Subject: Square wall clock for the home range

Hello,

We sell household goods through supermarkets and need a square wall clock with hour, minute and second hands. Our buyers hang it in kitchens and living rooms, often far from a socket, and want to read it from across the room. We expect to sell 200,000 a year.

The look is white with gold accents. The hour numerals should be boldly raised and at least 30 mm high, readable from 6 m, with a mark for every minute. The surround should look slim: no more than 8 mm wide from the front. The clock may be up to 310 mm square, stand up to 55 mm off the wall and weigh up to 900 g ready to run.

It hangs on one nail or screw already in the wall, with a shank up to 3.5 mm, a head of 6 to 8 mm, and the front of the head 6 to 14 mm off the wall. The hanging point must take a downward pull of 25 N. The clock should keep time within a minute a month and run for a year on one common household cell. Changing the cell and setting the time must need no tools.

Kitchens are dusty, and people wipe the front with whatever cloth is at hand, so the dial must stay clean and clear for years. Rooms and lorries range from -10 to 40 °C.

In the shop it is displayed upright on a shelf with its face visible. Packed, it must fit a space 330 mm square and 60 mm deep.

It will be made by a clock factory with its own plastics moulding and light press work. Each made piece can have one tool, running about 4,000 hours a year, and assembly is by hand.

Please send us your proposal.

Regards,
Purchasing, home range

**Design reasoning**

## What the brief fixes

- **Output.** 4,000 h × 3,600 / 200,000 = 72 s for each piece from its tool. One cavity is enough if walls stay near 2 mm.
- **Hanging load.** 25 N on one nail, nearly three times the weight of a clock at the 900 g limit.
- **Cold.** Plastic shrinks far more than glass, so a glass cover needs room round its edge.
- **Slim surround.** With 8 mm at most, how the front is held decides the edge of the case.

Heights below are measured forward from the back of the dial.

## Main choices

| Question | Chosen | Alternative | Why it loses |
|---|---|---|---|
| Drive | Bought quartz movement, one AA cell | Cell-driven balance wheel | Typically drifts several seconds a day; a minute a month allows two |
| Numerals | Moulded with the dial | Fifteen applied digits | Three million digits a year to place by hand |
| Dial shape | Flat centre, band sloping forward | Flat all over | With the same numeral faces, every numeral needs sides 20 mm deep |
| Cover | 2 mm glass | 2 mm acrylic | Saves about 195 g, but household cloths scratch it |
| Front fixing | Rim snaps on | Screws | At the 8 mm limit, a 1.2 mm skin and 3 mm of lap leave 3.8 mm beside the pane, too little for a screw boss |

## From the hands out to 280 mm

The minute hand reaches 91.5 mm. The 37 mm numerals start 94 mm from the centre at twelve and end at 131 mm. Another 3 mm to the window's edge and a 6 mm rim give 140 mm, so the case is 280 mm square.

The middle panel is 174 mm square, and the band round it rises at 20 degrees. All numeral faces lie at 22 mm. At twelve, the relief falls from about 17 mm at the inner end to 4 mm at the outer end. The faces sit 2.2 mm behind the pane, and the rim's crown is at 30 mm.

Behind the dial the movement takes 16 mm. The wall plane is at -17 mm, which keeps the setting wheel 1 mm off the wall. The depth is 30 + 17 = 47 mm.

## Holding a pane behind a 6 mm rim

The pane is 274 mm square with 18 mm corners, and the lip laps it by 3 mm all round. It weighs 27.4² × 0.2 × 2.5 = 375 g, half the clock. The thin rim should not carry that, so the pane lies on the body's flange inside eight kerbs.

The kerbs leave 0.55 mm a side. Cooling from 20 to -10 °C takes about 137 × 76e-6 × 30 = 0.3 mm of it.

Two barbs on each side of the flange, 216 mm apart, reach about 1 mm into slots in the rim's skirt. Midway between them, a 120 mm length of lip meets the glass 0.5 mm early. Each side of the rim then works as a leaf spring, meant to stop the pane rattling.

## Driving three hands by friction

Each hand must push on at any angle, so that it can be lined up at twelve.

- **Hour and minute hands** have drawn collars with bores 0.08 mm under their 5 and 3.5 mm tubes. The minute collar stretches 0.08 / 3.42 = 2.3 %, well past yield, so its grip varies little with the bore.
- **Minute hand load:** 0.63 g × 9.81 × 46 mm = 0.28 N mm of unbalance, against 2.9 N mm expected from the movement.
- **Second hand** is staked to a brass cap whose slit socket grips the 1 mm pin. Its tail cuts the unbalance from 0.049 to 0.035 N mm, against 0.15 N mm of drive.

The hour and minute blades are 1.7 mm apart. The second hand runs 4 mm above the minute hand, and the cap clears the pane by 7 mm.

## The nail

The keyhole has a 9 mm entry and a 4 mm slot in a 2.4 mm plate, with room for a head standing about 16 mm off the wall. The hanger's underside slopes at 45 degrees, so a nail that comes too low rides up to the entry instead of catching on a ledge.

At 25 N the plate stands 15.8 mm off the panel, a moment of 395 N mm. If a 16 mm strip of the 2 mm panel takes half on each side, the stress is 198 / (16 × 2² / 6) = 19 MPa, about half of ABS's yield. The strip's width is assumed, and the 0.3 mm radius at the hanger's root raises the stress further. Both must be worked out before the tool is cut; if the margin goes, the root needs a larger radius or more ribs.

## Pieces and how they are made

| Piece | Material | Process | What it asks of the shape |
|---|---|---|---|
| Body | White ABS | Injection moulded, one cavity, one slide | Numerals cored to 1.6 mm walls; draft; a notch to let the hanger's slide out; the sprue is drilled out as the dial hole |
| Rim | ABS | Moulded with four slides, then metallised and lacquered gold | Thin, even wall; fed by four spokes behind the lip, away from the bright faces |
| Hour and minute hands | Aluminium 1050-H14, 0.46 mm | Stamped with drawn collar, anodised gold | Soft alloy, short collars |
| Second hand | Same alloy, 0.38 mm | Pierced, blanked, anodised gold | Tip nearly three thicknesses wide |
| Cap | Brass C260 | Cold headed, slit, staked | Round, stepped form |
| Display tray | White card, 0.5 mm | Die-cut, creased, folded | One blank |

Bought complete: the 56 × 56 × 16 mm movement with its shafts and contacts, the M8 × 0.75 nut and washer, the ground pane and the AA cell. Cold heading, metallising, anodising and card cutting go beyond the factory's moulding and light press work, so suppliers for them must be found.

The movement sits in a 58 mm pocket. Lugs 0.3 mm from its sides stop it turning when the cell is changed.

## Tray for the shelf

The tray is 295 mm square and 52 mm deep, with hollow walls 6.5 mm wide. It leaves 1 mm beside the clock, and its edge stands about 4 mm ahead of the rim. Shrink film closes it.

## Order of assembly

1. Put the movement in from behind; fit washer and nut from the front.
2. Press on the hour hand, then the minute hand, at twelve.
3. Stake the second hand to its cap and press the cap on the pin.
4. Blow out dust, lay in the pane, and snap on the rim at its corners.
5. Fit a cell for a trial run and take it out again.
6. Put the clock in its tray and shrink the film.

## Check against the brief

| Target | Verdict |
|---|---|
| 310 mm square, 55 mm off the wall | Met: 280 and 47 mm |
| Surround up to 8 mm | Met: 6 mm |
| Numerals at least 30 mm, a mark for every minute | Met: 37 mm, sixty marks |
| Readable from 6 m | To be tested: white numerals on white rely on relief and shadow |
| Up to 900 g | Met: about 740 g with cell |
| Nail sizes | Met: 9 mm entry for heads up to 8 mm, 4 mm slot for shanks up to 3.5 mm, about 16 mm of depth for heads up to 14 mm off the wall |
| 25 N pull | Not yet shown: 19 MPa rests on an assumed strip and leaves out the root's notch effect |
| A minute a month, a year on one cell | To be tested: both rest on the bought movement |
| Cell and setting without tools | Met: both are open from behind |
| Clear after years of wiping | Met by the glass |
| Dust kept out | To be tested: there is no gasket |
| -10 to 40 °C | To be tested: at -10 °C only about 0.25 mm a side is left for the tolerances of pane and moulding, which must be set to fit within it, or the pane made smaller |
| Packed in 330 × 330 × 60 mm | Met: 295 × 295 × 52 mm |
| Upright on a shelf | To be tested: the heavy pane sits near the front |
| 200,000 a year, one tool a piece | 72 s each; cycle times to be tested |

Three trade-offs remain:

- The slim rim leaves the pane only 0.55 mm at the kerbs. With pane and rim pushed opposite ways, the lap at a corner falls to about 1.9 mm.
- The rim's clamping force is estimated at 10 N, and creep may halve it. Whether the rest still keeps the pane quiet is open; if not, the 0.5 mm preload must grow.
- Hand seats differ between makes of movement, so a second supplier must match these diameters.

design.py (build123d, millimetres) builds the pieces and their assembly, and ends with product, the parts list, where each made piece names the folder of its shop programs. Its other words: bodies: what moves as one, the first standing still; joins: how the copies of a body hold; joints: a tree, each at 0 in the pose drawn; after: joints that move first; holds_by: the pair that keeps a setting, or hand, or load; loose: taken away before the rest moves; flexible: thin and springy; order: each copy with the way it comes from, and how far; show: about six seconds of the product at work; stands: false if it is held, hung or bolted down; mounted: what a wall, door or bench holds; set: formed after fitting; comes_out: pulls right out; yearly: how many are made in a year; spec: the ratings, loads, sizes and flows of such a product.

FILE: design.py
"""Square quartz wall clock with raised numerals, standing in its card display tray."""

import math
from functools import cache

from build123d import *


# The clock's pieces are drawn face up: z = 0 is the back of the dial, +y is twelve o'clock.
SIZE, CORNER = 280, 21
FRONT = 30  # crown of the rim
BACK = -17  # plane that lies on the wall
WALL, ROOT_R = 2, 0.3
DRAFT, DEEP_DRAFT = 1, 0.6  # the lesser on ribs and deep walls

# Bought: standard 56 mm quartz movement with its M8 x 0.75 nut and washer, and an AA cell (IEC LR6)
MOVEMENT_W, MOVEMENT_DEEP, KNOB_AT = 56, 16, (12, 9)
BUSH_D, BUSH_PITCH, BUSH_L = 8, 0.75, 6
WHEEL_D, WHEEL_T, WHEEL_PITCH = 14, 0.9, 1
HOUR_SEAT, MINUTE_SEAT, SECOND_PIN, SHAFT_PLAY = 5, 3.5, 1, 0.2
HOUR_TIP, MINUTE_TIP, SECOND_TIP = 8.5, 10.7, 13
WASHER_D = 14
NUT_AF, NUT_T, WASHER_T = 11, 2, 0.5
CELL_D, CELL_L, PIP_D, PIP_L = 14.3, 50.3, 5.1, 1.2
BAY_L, BAY_W, BAY_Y, BAY_FLOOR = 52.4, 14.8, -19, -0.8
CONTACT_W, CONTACT_H, CONTACT_T = 6, 13, 0.2
CONTACT_PRESS = 0.3
CELL_X = BAY_L / 2 - CONTACT_T - CELL_L  # its minus end

# Rim and glass
RIM_FACE, RIM_ROUND = 6, 2.5
RIM_DEPTH, RIM_WALL, LIP = 14, 1.2, 3.5
GLASS_LAP, GLASS_T = 3, 2  # the pane's edge follows the lip, round the corners too
GLASS, GLASS_CORNER = SIZE - 2 * (RIM_FACE - GLASS_LAP), CORNER - RIM_FACE + GLASS_LAP
LIP_GAP = 0.3  # takes the thickest pane between the tightest mouldings
PRESSER_L, PRELOAD = 120, 0.5  # each side of the rim is sprung this far, and clamps the pane at its middle
RIM_BACK, LIP_BACK = FRONT - RIM_DEPTH, FRONT - LIP
LAND = LIP_BACK - LIP_GAP - GLASS_T  # glass on the body's flange
SHOULDER = LAND - WALL  # back of the flange

# Catches: two barbs on each side of the flange snap into slots in the rim's skirt
CATCH_PITCH, BARB_W, BARB_GRIP, BARB_LAND = 216, 10, 1, 0.4  # near the corners, where the rim is stiff
SLOT_PLAY, SKIRT_LEAD = 0.6, 0.4

PANEL, PANEL_CORNER, BAND_SLOPE = 174, 15, 20
BAND, BAND_CORNER = 310, 29  # the sloping band before it is trimmed to the case
MARK_TRACK, MARK_REACH, MARK_L, MARK_H, MARK_FLANK = 81.5, 108, 5, 0.8, 20
MINUTE_MARK_W, HOUR_MARK_W = 2, 3
DIAL_HOLE = 8.3  # for the movement's M8 x 0.75 bush

NUMERAL_TRACK, NUMERAL_TOP, DIGIT_H, DIGIT_GAP = 112.5, 22, 37, 2.5
NUMERAL_SHIFT = {5: 5, 7: -2}  # sideways from the hour's own line
NUMERAL_WALL = 1.6  # cored from behind
DIGITS = {  # outline, then counters, as corners (x, y, radius); the 9 is the 6 turned over
    "0": [[(-10, 0, 9.5), (10, 0, 9.5), (10, 37, 9.5), (-10, 37, 9.5)],
          [(-1.5, 5, 1.2), (1.5, 5, 1.2), (1.5, 32, 1.2), (-1.5, 32, 1.2)]],
    "1": [[(-1, 0, 1), (7, 0, 1), (7, 37, 1), (3, 37, 1), (-1, 33.5, 10), (-7, 30.5, 1), (-7, 27, 1), (-1, 26.5, 2.5)]],
    "2": [[(-9.5, 0, 1), (9.5, 0, 1), (9.5, 6, 1), (-0.5, 6, 0.6), (10, 23, 14), (10, 37, 9), (-10, 37, 9.5),
           (-10, 25, 1), (-2, 25, 1), (-2, 32, 1.8), (2, 32, 1.8), (2, 26, 6), (-9.5, 5, 2)]],
    "3": [[(-10, 0, 8.5), (10, 0, 8.5), (10, 19.5, 4), (7, 21.5, 0.6), (10, 23.5, 4), (10, 37, 8), (-10, 37, 8),
           (-10, 26, 1), (-1.5, 26, 1), (-1.5, 32, 1.2), (1.5, 32, 1.2), (1.5, 23.5, 2), (-3.5, 23.5, 1), (-3.5, 18, 1),
           (1.5, 18, 2), (1.5, 5, 1.2), (-1.5, 5, 1.2), (-1.5, 15, 1), (-10, 15, 1)]],
    "4": [[(0, 0, 1), (7.5, 0, 1), (7.5, 6.5, 0.6), (10, 6.5, 1), (10, 12.5, 1), (7.5, 12.5, 0.6), (7.5, 37, 1),
           (-3, 37, 1), (-10, 13, 2), (-10, 6.5, 1), (0, 6.5, 0.6)],
          [(-4.5, 12.5, 0.6), (0, 12.5, 0.6), (0, 29, 0.6)]],
    "5": [[(-10, 0, 9), (10, 0, 9), (10, 28, 7), (0.5, 28, 3), (-2.5, 26.5, 0.6), (-2.5, 31, 0.6), (8, 31, 1), (8, 37, 1),
           (-10, 37, 1), (-10, 19, 1), (-1.5, 19, 1), (-1.5, 22, 1.2), (1.5, 22, 1.2), (1.5, 6, 1.2), (-1.5, 6, 1.2),
           (-1.5, 14.5, 1), (-10, 14.5, 1)]],
    "6": [[(-10, 0, 9), (10, 0, 9), (10, 24.5, 6), (-1.5, 24.5, 0.6), (-1.5, 31.5, 1.2), (1.5, 31.5, 1.2), (1.5, 27, 1),
           (10, 27, 1), (10, 37, 8.5), (-10, 37, 9)],
          [(-1.5, 6, 1.2), (1.5, 6, 1.2), (1.5, 18.5, 1.2), (-1.5, 18.5, 1.2)]],
    "7": [[(-6, 0, 1), (2, 0, 1), (8, 28, 10), (8, 37, 1), (-8, 37, 1), (-8, 30.5, 1), (-0.5, 30.5, 0.6)]],
    "8": [[(-10, 0, 8.5), (10, 0, 8.5), (10, 18, 5), (7.5, 21, 0.6), (10, 24, 5), (10, 37, 9), (-10, 37, 9),
           (-10, 24, 5), (-7.5, 21, 0.6), (-10, 18, 5)],
          [(-1.5, 6, 1.2), (1.5, 6, 1.2), (1.5, 17.5, 1.2), (-1.5, 17.5, 1.2)],
          [(-1.5, 23.5, 1.2), (1.5, 23.5, 1.2), (1.5, 31.5, 1.2), (-1.5, 31.5, 1.2)]],
}

# Edge and back of the body
FLANGE_INSET = RIM_WALL + 0.3  # the flange carries the glass and locates the rim
SIDE_INSET, SIDE_WALL = 5.7, 2.5  # the side wall's inner face is just hidden by the lip
NEST_L, NEST_PITCH, NEST_H, NEST_LEAD = 50, 110, 3, 0.3  # two kerbs a side centre the pane and bear its weight
NEST_PLAY = 0.55  # takes the moulding's tolerance and its shrinking at -10 C
POCKET, POCKET_CORNER = 58, 4  # for a standard 56 mm movement
LUG_PITCH, LUG_PLAY = 42, 0.3  # lugs in the pocket keep the movement from turning
RIB, RIB_H, RIB_END = 1.2, 6, 112
HANGER_W, HANGER_L, HANGER_TOP, HANGER_WALL, KEY_PLATE = 16, 42, 86, 1.6, 2.4
HANGER_RAMP = 14  # at 45 degrees: a nail that comes too low rides up it into the keyhole
KEY_ENTRY, KEY_SLOT, KEY_DROP, NAIL_Y, NAIL_ROOM = 9, 4, 12, 77, 14.2  # keyhole for a nail or wall screw
NOTCH_W, NOTCH_DRAFT = 26, 5  # lets the hanger's slide out of the mould

# Hands, for the movement's push-on seats of 5, 3.5 and 1 mm
HAND_T, SECOND_T = 0.46, 0.38
GRIP, COLLAR_LEAD = 0.08, 0.1  # only the thin collar grips, by more than its bore scatters; a coined lead-in starts it on its tube
TIP_R = 0.3
HOUR_HAND = dict(reach=62, width=7.5, hub=13, bore=HOUR_SEAT - GRIP, collar=1)
MINUTE_HAND = dict(reach=91.5, width=5.5, hub=10, bore=MINUTE_SEAT - GRIP, collar=0.8)
SECOND_REACH, SECOND_ROOT_W, SECOND_TIP_W, SECOND_HUB = 88, 1.6, 1.1, 7.5
TAIL, TAIL_W, TAIL_NECK, TAIL_FLARE = 29, 3.6, 9, 2
HOUR_AT, MINUTE_AT, SECOND_AT = 303, 30.5, 336.5  # clockwise from twelve
CAP_D, CAP_EDGE, CAP_H = 6.5, 0.5, 1.6
STEM_D, STEM_HOLE, STAKE_D, STAKE_H = 2.5, 2.65, 3.3, 0.25
PIPE_D, PIPE_L, SOCKET_D, SOCKET_DEPTH = 1.7, 4, 1.05, 1.8
SLIT_W, SLIT_L, THROAT_D = 0.65, 3, SECOND_PIN - 0.05  # two jaws, pinched on a gauge pin when the cap is staked
MOUTH_D, MOUTH_L = 1.3, 0.2  # lead-in for the pin
SECOND_Z = SECOND_TIP + PIPE_L - SOCKET_DEPTH  # the pin bottoms in its socket
SHOULDER_L, NECK_L = 0.27, 0.7  # the stem's end and the cone below it give the metal for the stake

TRAY_SIZE, TRAY_DEPTH, TRAY_WALL, MITRE_GAP = 295, 52, 6.5, 0.2
CARD, CREASE_R, CARD_GAP = 0.5, 0.5, 0.05
FOOT_FLAP, TAB_L, TAB_INSET = 10, 20, 3
FOLD = CREASE_R + CARD  # outside radius of a crease
OUTER_CUT = CARD + CARD_GAP + FOLD  # the walls end this far from the corner
INNER_CUT = TRAY_WALL + CREASE_R + CARD_GAP

UP = (Align.CENTER, Align.CENTER, Align.MIN)
DOWN = (Align.CENTER, Align.CENTER, Align.MAX)


def tan(degrees):
    return math.tan(math.radians(degrees))


def rounded(corners, least=0):
    """A face from corners (x, y, radius); those with less than the least radius stay sharp."""
    with BuildSketch() as shape:
        with BuildLine():
            FilletPolyline([c[:2] for c in corners], radius=[r if r > least else 0 for _, _, r in corners], close=True)
        make_face()
    return shape.face()


def tapered(sketch, z0, z1, angle):
    """The sketch at z0, extruded to z1 with draft: it narrows on the way."""
    with BuildPart() as block:
        extrude(Pos(Z=z0) * sketch, amount=z1 - z0, dir=(0, 0, 1))
        sides = faces().filter_by(lambda f: abs(f.normal_at().Z) < 0.5)
        draft(sides, Plane.XY.offset(z0), angle if z1 > z0 else -angle)
    return block.part


def square(size, corner, inset=0):
    """A round-cornered square, or the outline that runs so far inside it."""
    with BuildSketch() as outline:
        RectangleRounded(size - 2 * inset, size - 2 * inset, corner - inset)
    return outline.sketch


def on_square(angle, half, reach=math.inf):
    """Where a hand at this angle crosses a square track."""
    x, y = math.sin(math.radians(angle)), math.cos(math.radians(angle))
    return Vector(x, y) * min(half / max(abs(x), abs(y)), reach)


def on_sides(pitch):
    """Two places on each side of the case, turned so that +x points out through that side."""
    return [side * at for side in PolarLocations(0, 4) for at in GridLocations(0, pitch, 1, 2)]


@cache
def digit_block(digit, wall):
    """A digit from its face down through the dial; with a wall, the core inside it."""
    if digit == "9":
        return digit_block("6", wall).rotate(Axis.Z, 180)
    outline, *counters = DIGITS[digit]
    with BuildSketch() as glyph:
        with Locations((0, -DIGIT_H / 2)):
            add(rounded(outline, wall))
            for counter in counters:
                add(rounded(counter), mode=Mode.SUBTRACT)
        if wall:
            offset(amount=-wall)
    return tapered(glyph.sketch, NUMERAL_TOP - wall, WALL / 2, -DRAFT)


def numerals(wall=0):
    """The fifteen digits, each number set on the square track at its hour."""
    blocks = []
    for hour in range(1, 13):
        widths = [2 * max(x for x, _, _ in DIGITS[d.replace("9", "6")][0]) for d in str(hour)]
        at = on_square(30 * hour, NUMERAL_TRACK)
        x = at.X + NUMERAL_SHIFT.get(hour, 0) - (sum(widths) + DIGIT_GAP * (len(widths) - 1)) / 2
        for digit, width in zip(str(hour), widths):
            blocks.append(Pos(x + width / 2, at.Y) * digit_block(digit, wall))
            x += width + DIGIT_GAP
    return blocks


def bowl(z):
    """The flat panel at z and the band that slopes up from it, filled."""
    with BuildPart() as filled:
        with BuildSketch(Plane.XY.offset(z)):
            RectangleRounded(PANEL, PANEL, PANEL_CORNER)
        with BuildSketch(Plane.XY.offset(z + (BAND - PANEL) / 2 * tan(BAND_SLOPE))):
            RectangleRounded(BAND, BAND, BAND_CORNER)
        loft(ruled=True)
    return filled.part


def dial():
    """The dished dial with its hollow numerals and sixty marks."""
    with BuildPart() as hollow:
        add(bowl(WALL))
        add(numerals(), mode=Mode.SUBTRACT)
    with BuildPart() as dish:
        add(bowl(0))
        add(hollow.part, mode=Mode.SUBTRACT)
        add(numerals(NUMERAL_WALL), mode=Mode.SUBTRACT)
        extrude(square(SIZE, CORNER, SIDE_INSET - SIDE_WALL / 2), amount=FRONT, both=True, mode=Mode.INTERSECT)
        with BuildSketch(Plane.XY.offset(WALL)):  # minute marks
            for angle in range(0, 360, 6):
                with Locations(on_square(angle, MARK_TRACK, MARK_REACH)):
                    Rectangle(MINUTE_MARK_W if angle % 30 else HOUR_MARK_W, MARK_L, rotation=-angle)
        extrude(amount=MARK_H, taper=MARK_FLANK)
    return dish.part


def hanger_ramp(inset=0):
    """The plane of the hanger's sloping underside, or of a face so far inside it."""
    return Plane((0, HANGER_TOP - HANGER_L + HANGER_RAMP, BACK), z_dir=(0, 1, 1)).offset(inset)


def nail_room(run_out=0):
    """The room behind the keyhole, open toward twelve o'clock."""
    with BuildPart() as room:
        with BuildSketch(Plane.XZ.offset(-HANGER_TOP)) as mouth:
            with Locations((0, BACK + KEY_PLATE + NAIL_ROOM / 2)):
                RectangleRounded(HANGER_W - 2 * HANGER_WALL, NAIL_ROOM, 1)
        extrude(amount=HANGER_L - HANGER_WALL, taper=DEEP_DRAFT)
        split(bisect_by=hanger_ramp(HANGER_WALL))
        if run_out:
            extrude(mouth.sketch, amount=-run_out)
    return room.part


def keyhole():
    with BuildPart() as hole:
        with BuildSketch(Plane.XY.offset(BACK)):
            with Locations((0, NAIL_Y - KEY_DROP)):
                Circle(KEY_ENTRY / 2)
            SlotCenterPoint((0, NAIL_Y - KEY_DROP / 2), (0, NAIL_Y), KEY_SLOT)
        extrude(amount=2 * KEY_PLATE)
    return hole.part


def barb():
    """Ramped toward the front, square behind."""
    root, tip = SIZE / 2 - FLANGE_INSET, SIZE / 2 - RIM_WALL + BARB_GRIP
    with BuildPart() as wedge:
        with BuildSketch(Plane.XZ):
            Polygon((root, SHOULDER), (tip, SHOULDER), (tip, SHOULDER + BARB_LAND), (root, LAND), align=None)
        extrude(amount=BARB_W / 2, both=True)
    return wedge.part


def kerb():
    """Stands on the flange beside the pane, with a lead-in at its top."""
    inner, outer = GLASS / 2 + NEST_PLAY, SIZE / 2 - FLANGE_INSET
    with BuildPart() as strip:
        with BuildSketch(Plane.XZ.shift_origin((0, 0, LAND))):
            Polygon((inner, 0), (outer, 0), (outer, NEST_H), (inner + NEST_LEAD, NEST_H), (inner, GLASS_T), align=None)
        extrude(amount=NEST_L / 2, both=True)
    return strip.part


def make_body():
    band_end = 0.75 * WALL + (SIZE / 2 - SIDE_INSET - PANEL / 2) * tan(BAND_SLOPE)
    with BuildSketch() as ribs:  # movement pocket, and the ribs from its corners
        for angle in (45, -45):
            Rectangle(2 * RIB_END, RIB, rotation=angle)
        add(square(POCKET, POCKET_CORNER, -RIB))
        RectangleRounded(POCKET, POCKET, POCKET_CORNER, mode=Mode.SUBTRACT)
        with PolarLocations(MOVEMENT_W / 2 + LUG_PLAY, 4), GridLocations(0, LUG_PITCH, 1, 2):
            Rectangle(RIB, RIB, align=(Align.MIN, Align.CENTER))
    with BuildPart() as hanger:
        with BuildSketch(), Locations((0, HANGER_TOP - HANGER_L / 2)):
            RectangleRounded(HANGER_W, HANGER_L, 1)
        extrude(amount=BACK, taper=DEEP_DRAFT)
        split(bisect_by=hanger_ramp())
    with BuildPart() as body:
        extrude(Pos(Z=SHOULDER) * square(SIZE, CORNER, FLANGE_INSET), amount=WALL)  # flange
        add(tapered(square(SIZE, CORNER, SIDE_INSET - SIDE_WALL), SHOULDER, BACK, DEEP_DRAFT))
        inside = square(SIZE, CORNER, SIDE_INSET)
        add([tapered(inside, band_end, LAND, -DRAFT), tapered(inside, band_end, BACK, -DEEP_DRAFT)], mode=Mode.SUBTRACT)
        with Locations(*on_sides(CATCH_PITCH)):
            add(barb())
        with Locations(*on_sides(NEST_PITCH)):
            add(kerb())
        with BuildSketch(Plane.XZ.offset(-SIZE / 2)):  # notch above the hanger
            with Locations((0, BACK / 2)):
                Trapezoid(NOTCH_W, 2 * WALL - BACK, 90 - NOTCH_DRAFT)
        extrude(amount=2 * SIDE_INSET, mode=Mode.SUBTRACT)
        add(dial())
        add([tapered(ribs.sketch, 0, -RIB_H, DEEP_DRAFT), hanger.part])
        panel_back = faces().filter_by(Plane.XY).filter_by(lambda f: abs(f.center().Z) < 0.01).sort_by(SortBy.AREA)[-1]
        fillet([e for wire in panel_back.inner_wires() for e in wire.edges()], ROOT_R)
        with BuildSketch():  # rib that ties the hanger to the pocket
            with Locations((0, (POCKET + RIB) / 2)):
                Rectangle(RIB, HANGER_TOP - HANGER_L + RIB_H - POCKET / 2, align=(Align.CENTER, Align.MIN))
        extrude(amount=-RIB_H, taper=DEEP_DRAFT)
        add([nail_room(), keyhole()], mode=Mode.SUBTRACT)
        Hole(DIAL_HOLE / 2)
    return body.part


def catch_slot(run_out=0):
    """The slot for a barb, through the rim's skirt; its back edge bears on the barb."""
    with BuildPart() as slot:
        with BuildSketch(Plane.YZ.offset(SIZE / 2 - FLANGE_INSET)), Locations((0, SHOULDER)):
            RectangleRounded(BARB_W + 2 * SLOT_PLAY, WALL + SLOT_PLAY, ROOT_R, align=(Align.CENTER, Align.MIN))
        extrude(amount=FLANGE_INSET + run_out)
    return slot.part


def make_rim():
    with BuildPart() as hollow:  # rebate for the glass, running on into the bead for an even wall
        add(tapered(square(SIZE, CORNER, RIM_WALL) - square(SIZE, CORNER, RIM_FACE - RIM_WALL), RIM_BACK, FRONT - RIM_WALL, DEEP_DRAFT))
        fillet(faces().sort_by(Axis.Z)[-1].edges(), RIM_ROUND - RIM_WALL)
        extrude(Pos(Z=RIM_BACK) * square(SIZE, CORNER, RIM_FACE / 2), amount=LIP_BACK - RIM_BACK)
    with BuildPart() as rim:
        add(tapered(square(SIZE, CORNER), RIM_BACK, FRONT, DEEP_DRAFT))
        add(tapered(square(SIZE, CORNER, RIM_FACE), LIP_BACK, FRONT, -DRAFT), mode=Mode.SUBTRACT)
        fillet(faces().sort_by(Axis.Z)[-1].edges(), RIM_ROUND)
        add(hollow.part, mode=Mode.SUBTRACT)
        chamfer(faces().sort_by(Axis.Z)[0].inner_wires()[0].edges(), SKIRT_LEAD)
        with Locations(*on_sides(CATCH_PITCH)):
            add(catch_slot(), mode=Mode.SUBTRACT)
        with BuildSketch(Plane.XY.offset(LIP_BACK)):  # pressers, midway between the catches
            with PolarLocations(SIZE / 2 - RIM_FACE + RIM_WALL / 2, 4):
                Rectangle(RIM_WALL, PRESSER_L)
        extrude(amount=-LIP_GAP - PRELOAD)
    return rim.part


def bar_hand(reach, width, hub, bore, collar):
    """A flat bar with a round hub, and a collar drawn toward the dial."""
    with BuildPart() as hand:
        with BuildSketch():
            Circle(hub / 2)
            Rectangle(width, reach, align=(Align.CENTER, Align.MIN))
            fillet(vertices().filter_by(lambda v: v.Y > 1), TIP_R)
        extrude(amount=HAND_T)
        Cylinder((bore + HAND_T) / 2, collar, align=DOWN)
        Hole(bore / 2)
        chamfer(faces().sort_by(Axis.Z)[0].inner_wires()[0].edges(), COLLAR_LEAD)
    return hand.part


def make_hour_hand():
    return bar_hand(**HOUR_HAND)


def make_minute_hand():
    return bar_hand(**MINUTE_HAND)


def make_second_hand():
    side = [(TAIL_W / 2, -TAIL), (TAIL_W / 2, -TAIL_NECK - TAIL_FLARE), (SECOND_ROOT_W / 2, -TAIL_NECK),
            (SECOND_ROOT_W / 2, 0), (SECOND_TIP_W / 2, SECOND_REACH)]
    with BuildPart() as hand:
        with BuildSketch():
            Polygon(*side, *[(-x, y) for x, y in reversed(side)], align=None)
            Circle(SECOND_HUB / 2)
            fillet(vertices().filter_by(lambda v: abs(v.Y) > 1), TIP_R)
            Circle(STEM_HOLE / 2, mode=Mode.SUBTRACT)
        extrude(amount=SECOND_T)
    return hand.part


def make_cap(staked=True):
    """Domed head, stem staked behind the second hand, and a slit pipe that grips the seconds pin."""
    with BuildPart() as cap:
        with BuildSketch(Plane.XZ.shift_origin((0, 0, SECOND_T))):
            with BuildLine():
                Polyline((0, CAP_H), (0, 0), (CAP_D / 2, 0), (CAP_D / 2, CAP_EDGE))
                TangentArc((0, CAP_H), (CAP_D / 2, CAP_EDGE), tangent=(1, 0))
            make_face()
        revolve(axis=Axis.Z)
        Cylinder(STEM_D / 2, SECOND_T, align=UP)
        Cylinder(PIPE_D / 2, PIPE_L, align=DOWN)
        if staked:
            Cylinder(STAKE_D / 2, STAKE_H, align=DOWN)
        else:
            Cylinder(STEM_D / 2, SHOULDER_L, align=DOWN)
            with Locations((0, 0, -SHOULDER_L)):
                Cone(PIPE_D / 2, STEM_D / 2, NECK_L, align=DOWN)
        with BuildSketch(Plane.XZ.shift_origin((0, 0, -PIPE_L))):  # socket
            throat = THROAT_D if staked else SOCKET_D
            Polygon((0, 0), (MOUTH_D / 2, 0), (throat / 2, MOUTH_L), (SOCKET_D / 2, SOCKET_DEPTH), (0, SOCKET_DEPTH), align=None)
        revolve(axis=Axis.Z, mode=Mode.SUBTRACT)
        with Locations((0, 0, -PIPE_L)):
            Box(PIPE_D, SLIT_W, SLIT_L, align=UP, mode=Mode.SUBTRACT)
    return cap.part


def creased(plane, points):
    """The section of folded card whose middle follows the points."""
    with BuildSketch(plane) as section:
        with BuildLine():
            FilletPolyline(points, radius=CREASE_R + CARD / 2)
        trace(line_width=CARD)
    return section.sketch

def make_tray():
    half = TRAY_SIZE / 2
    outer, inner, tab = half - CARD / 2, half - TRAY_WALL + CARD / 2, half - 1.5 * CARD - CARD_GAP
    floor, foot, top = CARD / 2, 1.5 * CARD + CARD_GAP, TRAY_DEPTH - CARD / 2
    end, mitre, lining = half - OUTER_CUT, half - TRAY_WALL + FOLD, half - INNER_CUT
    foot_root = half - TRAY_WALL - CREASE_R
    trim = [(end, half), (end, end + MITRE_GAP), (mitre - MITRE_GAP, mitre), (lining, mitre), (lining, foot_root),
            (lining - FOOT_FLAP, foot_root - FOOT_FLAP)]
    with BuildPart() as wall:  # hollow: up, across, down, and in along the floor; mitred at both ends
        path = [(end, floor), (outer, floor), (outer, top), (inner, top), (inner, foot), (foot_root - FOOT_FLAP, foot)]
        extrude(creased(Plane.YZ, path), amount=half, both=True)
        with BuildSketch():
            Polygon(*[(-x, y) for x, y in trim], *reversed(trim), align=None)
        extrude(amount=TRAY_DEPTH, dir=(0, 0, 1), mode=Mode.INTERSECT)
    with BuildPart() as tabs:  # tucked into the hollows of the next walls
        path = [(-tab, half - TAB_L), (-tab, outer), (tab, outer), (tab, half - TAB_L)]
        extrude(creased(Plane.XY.offset(TAB_INSET), path), amount=TRAY_DEPTH - 2 * TAB_INSET, dir=(0, 0, 1))
    with BuildPart() as tray:
        Box(2 * end, 2 * end, CARD, align=UP)
        with PolarLocations(0, 4):
            add(wall.part)
        with PolarLocations(0, 2, start_angle=90):
            add(tabs.part)
    return tray.part


def make_glass():
    with BuildPart() as glass:
        extrude(square(GLASS, GLASS_CORNER), amount=GLASS_T)
    return glass.part


def make_movement():
    with BuildPart() as movement:
        Box(MOVEMENT_W, MOVEMENT_W, MOVEMENT_DEEP - 1, align=DOWN)
        fillet(edges().filter_by(Axis.Z), 4)
        chamfer(faces().sort_by(Axis.Z)[0].edges(), 0.6)
        with Locations((0, BAY_Y, BAY_FLOOR)):  # bay for the AA cell
            Box(BAY_L, BAY_W, MOVEMENT_DEEP, align=DOWN, mode=Mode.SUBTRACT)
        with Locations((0, MOVEMENT_W / 2 - 5, 1 - MOVEMENT_DEEP)):  # the unit's own nail slot, unused
            Box(12, 4, 8, mode=Mode.SUBTRACT)
        with Locations((*KNOB_AT, -MOVEMENT_DEEP)):  # setting wheel in its recess
            Cylinder(8, 2.5, align=UP, mode=Mode.SUBTRACT)
            Cylinder(7.2, 3, align=UP)
            with PolarLocations(7.2, 18):
                Cylinder(0.6, 2.5, align=UP, mode=Mode.SUBTRACT)
        Cylinder(BUSH_D / 2, BUSH_L, align=UP)
        with Locations((0, 0, -WHEEL_T)):
            Cylinder((HOUR_SEAT + SHAFT_PLAY) / 2, BUSH_L + WHEEL_T, align=UP, mode=Mode.SUBTRACT)
            Cylinder((WHEEL_D + SHAFT_PLAY) / 2, 4 * WHEEL_PITCH - WHEEL_T, align=DOWN, mode=Mode.SUBTRACT)
    return movement.part


def make_plus_contact():
    with BuildPart() as plate:
        Box(CONTACT_T, CONTACT_W, CONTACT_H, align=(Align.MAX, Align.CENTER, Align.MAX))
    return plate.part


def make_minus_contact():
    """A bowed leaf that pushes the cell against the plus contact."""
    bow = BAY_L / 2 + CELL_X + CONTACT_PRESS - CONTACT_T / 2
    with BuildPart() as leaf:
        with BuildSketch(Plane.XZ):
            with BuildLine():
                ThreePointArc((CONTACT_T / 2, -CONTACT_T), (bow, -CONTACT_H / 2), (CONTACT_T / 2, -CONTACT_H))
            trace(line_width=CONTACT_T)
        extrude(amount=CONTACT_W / 2, both=True)
    return leaf.part


def make_shaft(outside, bore, tip, level):
    with BuildPart() as shaft:
        with Locations((0, 0, -level * WHEEL_PITCH)):
            Cylinder(outside / 2, tip + level * WHEEL_PITCH, align=UP)
            Cylinder(WHEEL_D / 2, WHEEL_T, align=DOWN)
        if bore:
            Hole(bore / 2)
    return shaft.part


def make_washer():
    with BuildPart() as washer:
        Cylinder(WASHER_D / 2, WASHER_T, align=UP)
        Hole(DIAL_HOLE / 2)
    return washer.part


def make_nut():
    with BuildPart() as nut:
        with BuildSketch(Plane.XY.offset(WASHER_T)):
            RegularPolygon(NUT_AF / 2, 6, major_radius=False)
            Circle(BUSH_D / 2, mode=Mode.SUBTRACT)
        extrude(amount=NUT_T)
    return nut.part


def make_cell():
    with BuildPart() as cell:
        Cylinder(CELL_D / 2, CELL_L - PIP_L, align=UP)
        chamfer(edges().filter_by(GeomType.CIRCLE), 0.4)
        Cylinder(PIP_D / 2, CELL_L, align=UP)
    return cell.part


AXIS_H = TRAY_WALL + SIZE / 2  # the clock stands on the tray's lower wall
CLOCK = Pos(0, FRONT, AXIS_H) * Rot(90, 0, 0)
TRAY = Pos(0, FRONT - BACK + 2 * CARD + CARD_GAP, TRAY_SIZE / 2) * Rot(90, 0, 0)

if __name__ == "__main__":
    assembly = Compound(children=[
        CLOCK * make_body(),  # Body-1
        CLOCK * make_rim(),  # Rim-1
        CLOCK * Pos(Z=LAND) * make_glass(),  # Glass-1
        CLOCK * make_movement(),  # Movement-1
        CLOCK * make_shaft(HOUR_SEAT, MINUTE_SEAT + SHAFT_PLAY, HOUR_TIP, 1),  # Hour shaft-1
        CLOCK * make_shaft(MINUTE_SEAT, SECOND_PIN + SHAFT_PLAY, MINUTE_TIP, 2),  # Minute shaft-1
        CLOCK * make_shaft(SECOND_PIN, 0, SECOND_TIP, 3),  # Second shaft-1
        CLOCK * Pos(BAY_L / 2, BAY_Y, BAY_FLOOR) * make_plus_contact(),  # Plus contact-1
        CLOCK * Pos(-BAY_L / 2, BAY_Y, BAY_FLOOR) * make_minus_contact(),  # Minus contact-1
        CLOCK * Pos(Z=WALL) * make_washer(),  # Washer-1
        CLOCK * Pos(Z=WALL) * make_nut(),  # Nut-1
        CLOCK * Pos(CELL_X, BAY_Y, BAY_FLOOR - CELL_D / 2) * Rot(0, 90, 0) * make_cell(),  # Cell-1
        CLOCK * Pos(Z=HOUR_TIP) * Rot(Z=-HOUR_AT) * make_hour_hand(),  # Hour hand-1
        CLOCK * Pos(Z=MINUTE_TIP) * Rot(Z=-MINUTE_AT) * make_minute_hand(),  # Minute hand-1
        CLOCK * Pos(Z=SECOND_Z) * Rot(Z=-SECOND_AT) * make_second_hand(),  # Second hand-1
        CLOCK * Pos(Z=SECOND_Z) * make_cap(),  # Cap-1
        TRAY * make_tray(),  # Tray-1
    ])

MOVEMENT = "quartz clock movement 56 x 56 x 16, stepping, 1.5 V, one AA cell, 13 mm shaft"
CLOCK_NUT = "clock movement nut M8 x 0.75, 11 across flats, 2 thick, washer"
PERIODS = {"second": 60, "minute": 3600, "hour": 43200}  # seconds a turn: the train inside the movement gives 60:1 and 12:1
FROM_FRONT, FROM_BEHIND = [0, -1, 0], [0, 1, 0]
UNPACK = 60  # takes the tray clear of the clock

product = {
    "name": "Square quartz wall clock",
    "yearly": 200000,
    "pieces": {
        "Body": {"folder": "body", "material": "ABS", "finish": "white plastic"},
        "Rim": {"folder": "rim", "material": "ABS", "finish": "gold",  # metallised under gold-tinted lacquer
                "flexible": True},  # its thin sides spring over the barbs and press the pane
        # the hands are anodised and dyed gold
        "Hour hand": {"folder": "hour_hand", "material": "aluminium 1050-H14", "finish": "gold"},
        "Minute hand": {"folder": "minute_hand", "material": "aluminium 1050-H14", "finish": "gold"},
        "Second hand": {"folder": "second_hand", "material": "aluminium 1050-H14", "finish": "gold"},
        "Cap": {"folder": "cap", "material": "brass C260", "finish": "brass", "set": True,
                "flexible": True},  # only the two thin jaws of its pipe spring; the head is solid
        "Tray": {"folder": "tray", "material": "card", "finish": "white card"},
        "Glass": {"bought": f"float glass {GLASS} x {GLASS} x {GLASS_T}, edges and corners ground", "material": "glass", "finish": "clear"},
        "Movement": {"bought": MOVEMENT, "material": "abs, with a brass bush", "finish": "black plastic", "grams": 32.6,
                     "threads": [{"male": True, "d": BUSH_D, "pitch": BUSH_PITCH, "from": [0, 0, 0], "to": [0, 0, BUSH_L]}]},
        "Hour shaft": {"bought": MOVEMENT, "material": "brass", "finish": "brass", "grams": 0.88},
        "Minute shaft": {"bought": MOVEMENT, "material": "brass", "finish": "brass", "grams": 1.0},
        "Second shaft": {"bought": MOVEMENT, "material": "stainless steel 304", "finish": "stainless steel", "grams": 0.1},
        "Plus contact": {"bought": MOVEMENT, "material": "stainless spring steel 301", "finish": "stainless steel"},
        "Minus contact": {"bought": MOVEMENT, "material": "stainless spring steel 301", "finish": "stainless steel", "flexible": True},
        "Washer": {"bought": CLOCK_NUT, "material": "brass", "finish": "brass", "grams": 0.43},
        "Nut": {"bought": CLOCK_NUT, "material": "brass", "finish": "brass", "grams": 1.04,
                "threads": [{"male": False, "d": BUSH_D, "pitch": BUSH_PITCH, "from": [0, 0, WASHER_T], "to": [0, 0, WASHER_T + NUT_T]}]},
        "Cell": {"bought": "CELL AA"},
    },
    "bodies": {
        "case": ["Body-1"],
        "hour": ["Hour shaft-1", "Hour hand-1"],
        "minute": ["Minute shaft-1", "Minute hand-1"],
        "second": ["Second shaft-1", "Cap-1", "Second hand-1"],
        "cell": ["Cell-1"],
        "tray": ["Tray-1"],
    },
    "joins": [
        ["Rim-1", "Body-1", "snap"],
        ["Hour hand-1", "Hour shaft-1", "press"],
        ["Minute hand-1", "Minute shaft-1", "press"],
        ["Cap-1", "Second shaft-1", "clamp"],
        ["Cap-1", "Second hand-1", "stake"],
    ],
    "joints": [
        *[{"name": hand, "type": "hinge", "on": "case", "moves": hand, "at": [0, FRONT, AXIS_H], "axis": [0, 1, 0],
           "holds_by": [f"{hand.title()} shaft-1", "Movement-1"]} for hand in PERIODS],
        {"name": "unpack", "type": "slide", "on": "case", "moves": "tray", "at": [0, FRONT, AXIS_H], "axis": FROM_BEHIND,
         "range": [0, UNPACK], "loose": True},  # as sold, shrink film keeps the tray on
        # the leaf pinches the cell endwise; a finger tips it out one end first
        {"name": "change cell", "type": "slide", "on": "case", "moves": "cell", "at": [0, FRONT, AXIS_H + BAY_Y], "axis": FROM_BEHIND,
         "range": [0, MOVEMENT_DEEP], "after": {"unpack": UNPACK}, "comes_out": True, "holds_by": ["Minus contact-1", "Cell-1"]},
    ],
    "order": [
        {"put": ["Body-1"]},
        {"put": ["Movement-1", "Hour shaft-1", "Minute shaft-1", "Second shaft-1", "Plus contact-1", "Minus contact-1"],
         "from": FROM_BEHIND, "travel": 40},
        {"put": ["Washer-1"], "from": FROM_FRONT, "travel": 30},
        {"put": ["Nut-1"], "from": FROM_FRONT, "travel": 30},
        # a punch holds each hand square, and its spigot stops on the tube's end; they go on at twelve and are set afterwards
        {"put": ["Hour hand-1"], "from": FROM_FRONT, "travel": 30},
        {"put": ["Minute hand-1"], "from": FROM_FRONT, "travel": 30},
        {"group": "seconds", "steps": [{"put": ["Second hand-1"]}, {"put": ["Cap-1"], "from": FROM_FRONT, "travel": 10}]},
        {"put": ["@seconds"], "from": FROM_FRONT, "travel": 30},
        {"put": ["Glass-1"], "from": FROM_FRONT, "travel": 30},
        {"put": ["Rim-1"], "from": FROM_FRONT, "travel": 30},
        # the cell is in for the trial run and in use; the clock is packed without it
        {"put": ["Cell-1"], "from": FROM_BEHIND, "travel": 30},
        {"put": ["Tray-1"], "from": FROM_BEHIND, "travel": UNPACK},
    ],
    "show": [
        {"move": {"unpack": UNPACK}, "seconds": 1},
        {"move": {hand: 360 * 60 / PERIODS[hand] for hand in PERIODS}, "seconds": 3, "steady": True},
        {"move": {hand: 360 * (60 + 7200) / PERIODS[hand] for hand in ("minute", "hour")}, "seconds": 2.5},
    ],
    "stands": False,
    "mounted": ["Body-1"],  # out of its tray, it hangs on a nail by the keyhole and can be lifted off
    "spec": {
        "size": [TRAY_SIZE, TRAY_DEPTH, TRAY_SIZE],  # in its tray
        "volts": 1.5,
        "run_hours": 8760,
        "loads": [{"on": "Body-1", "newtons": 25, "way": [0, 0, 1], "at": [0, FRONT - BACK, AXIS_H + NAIL_Y + KEY_SLOT / 2]}],
    },
}
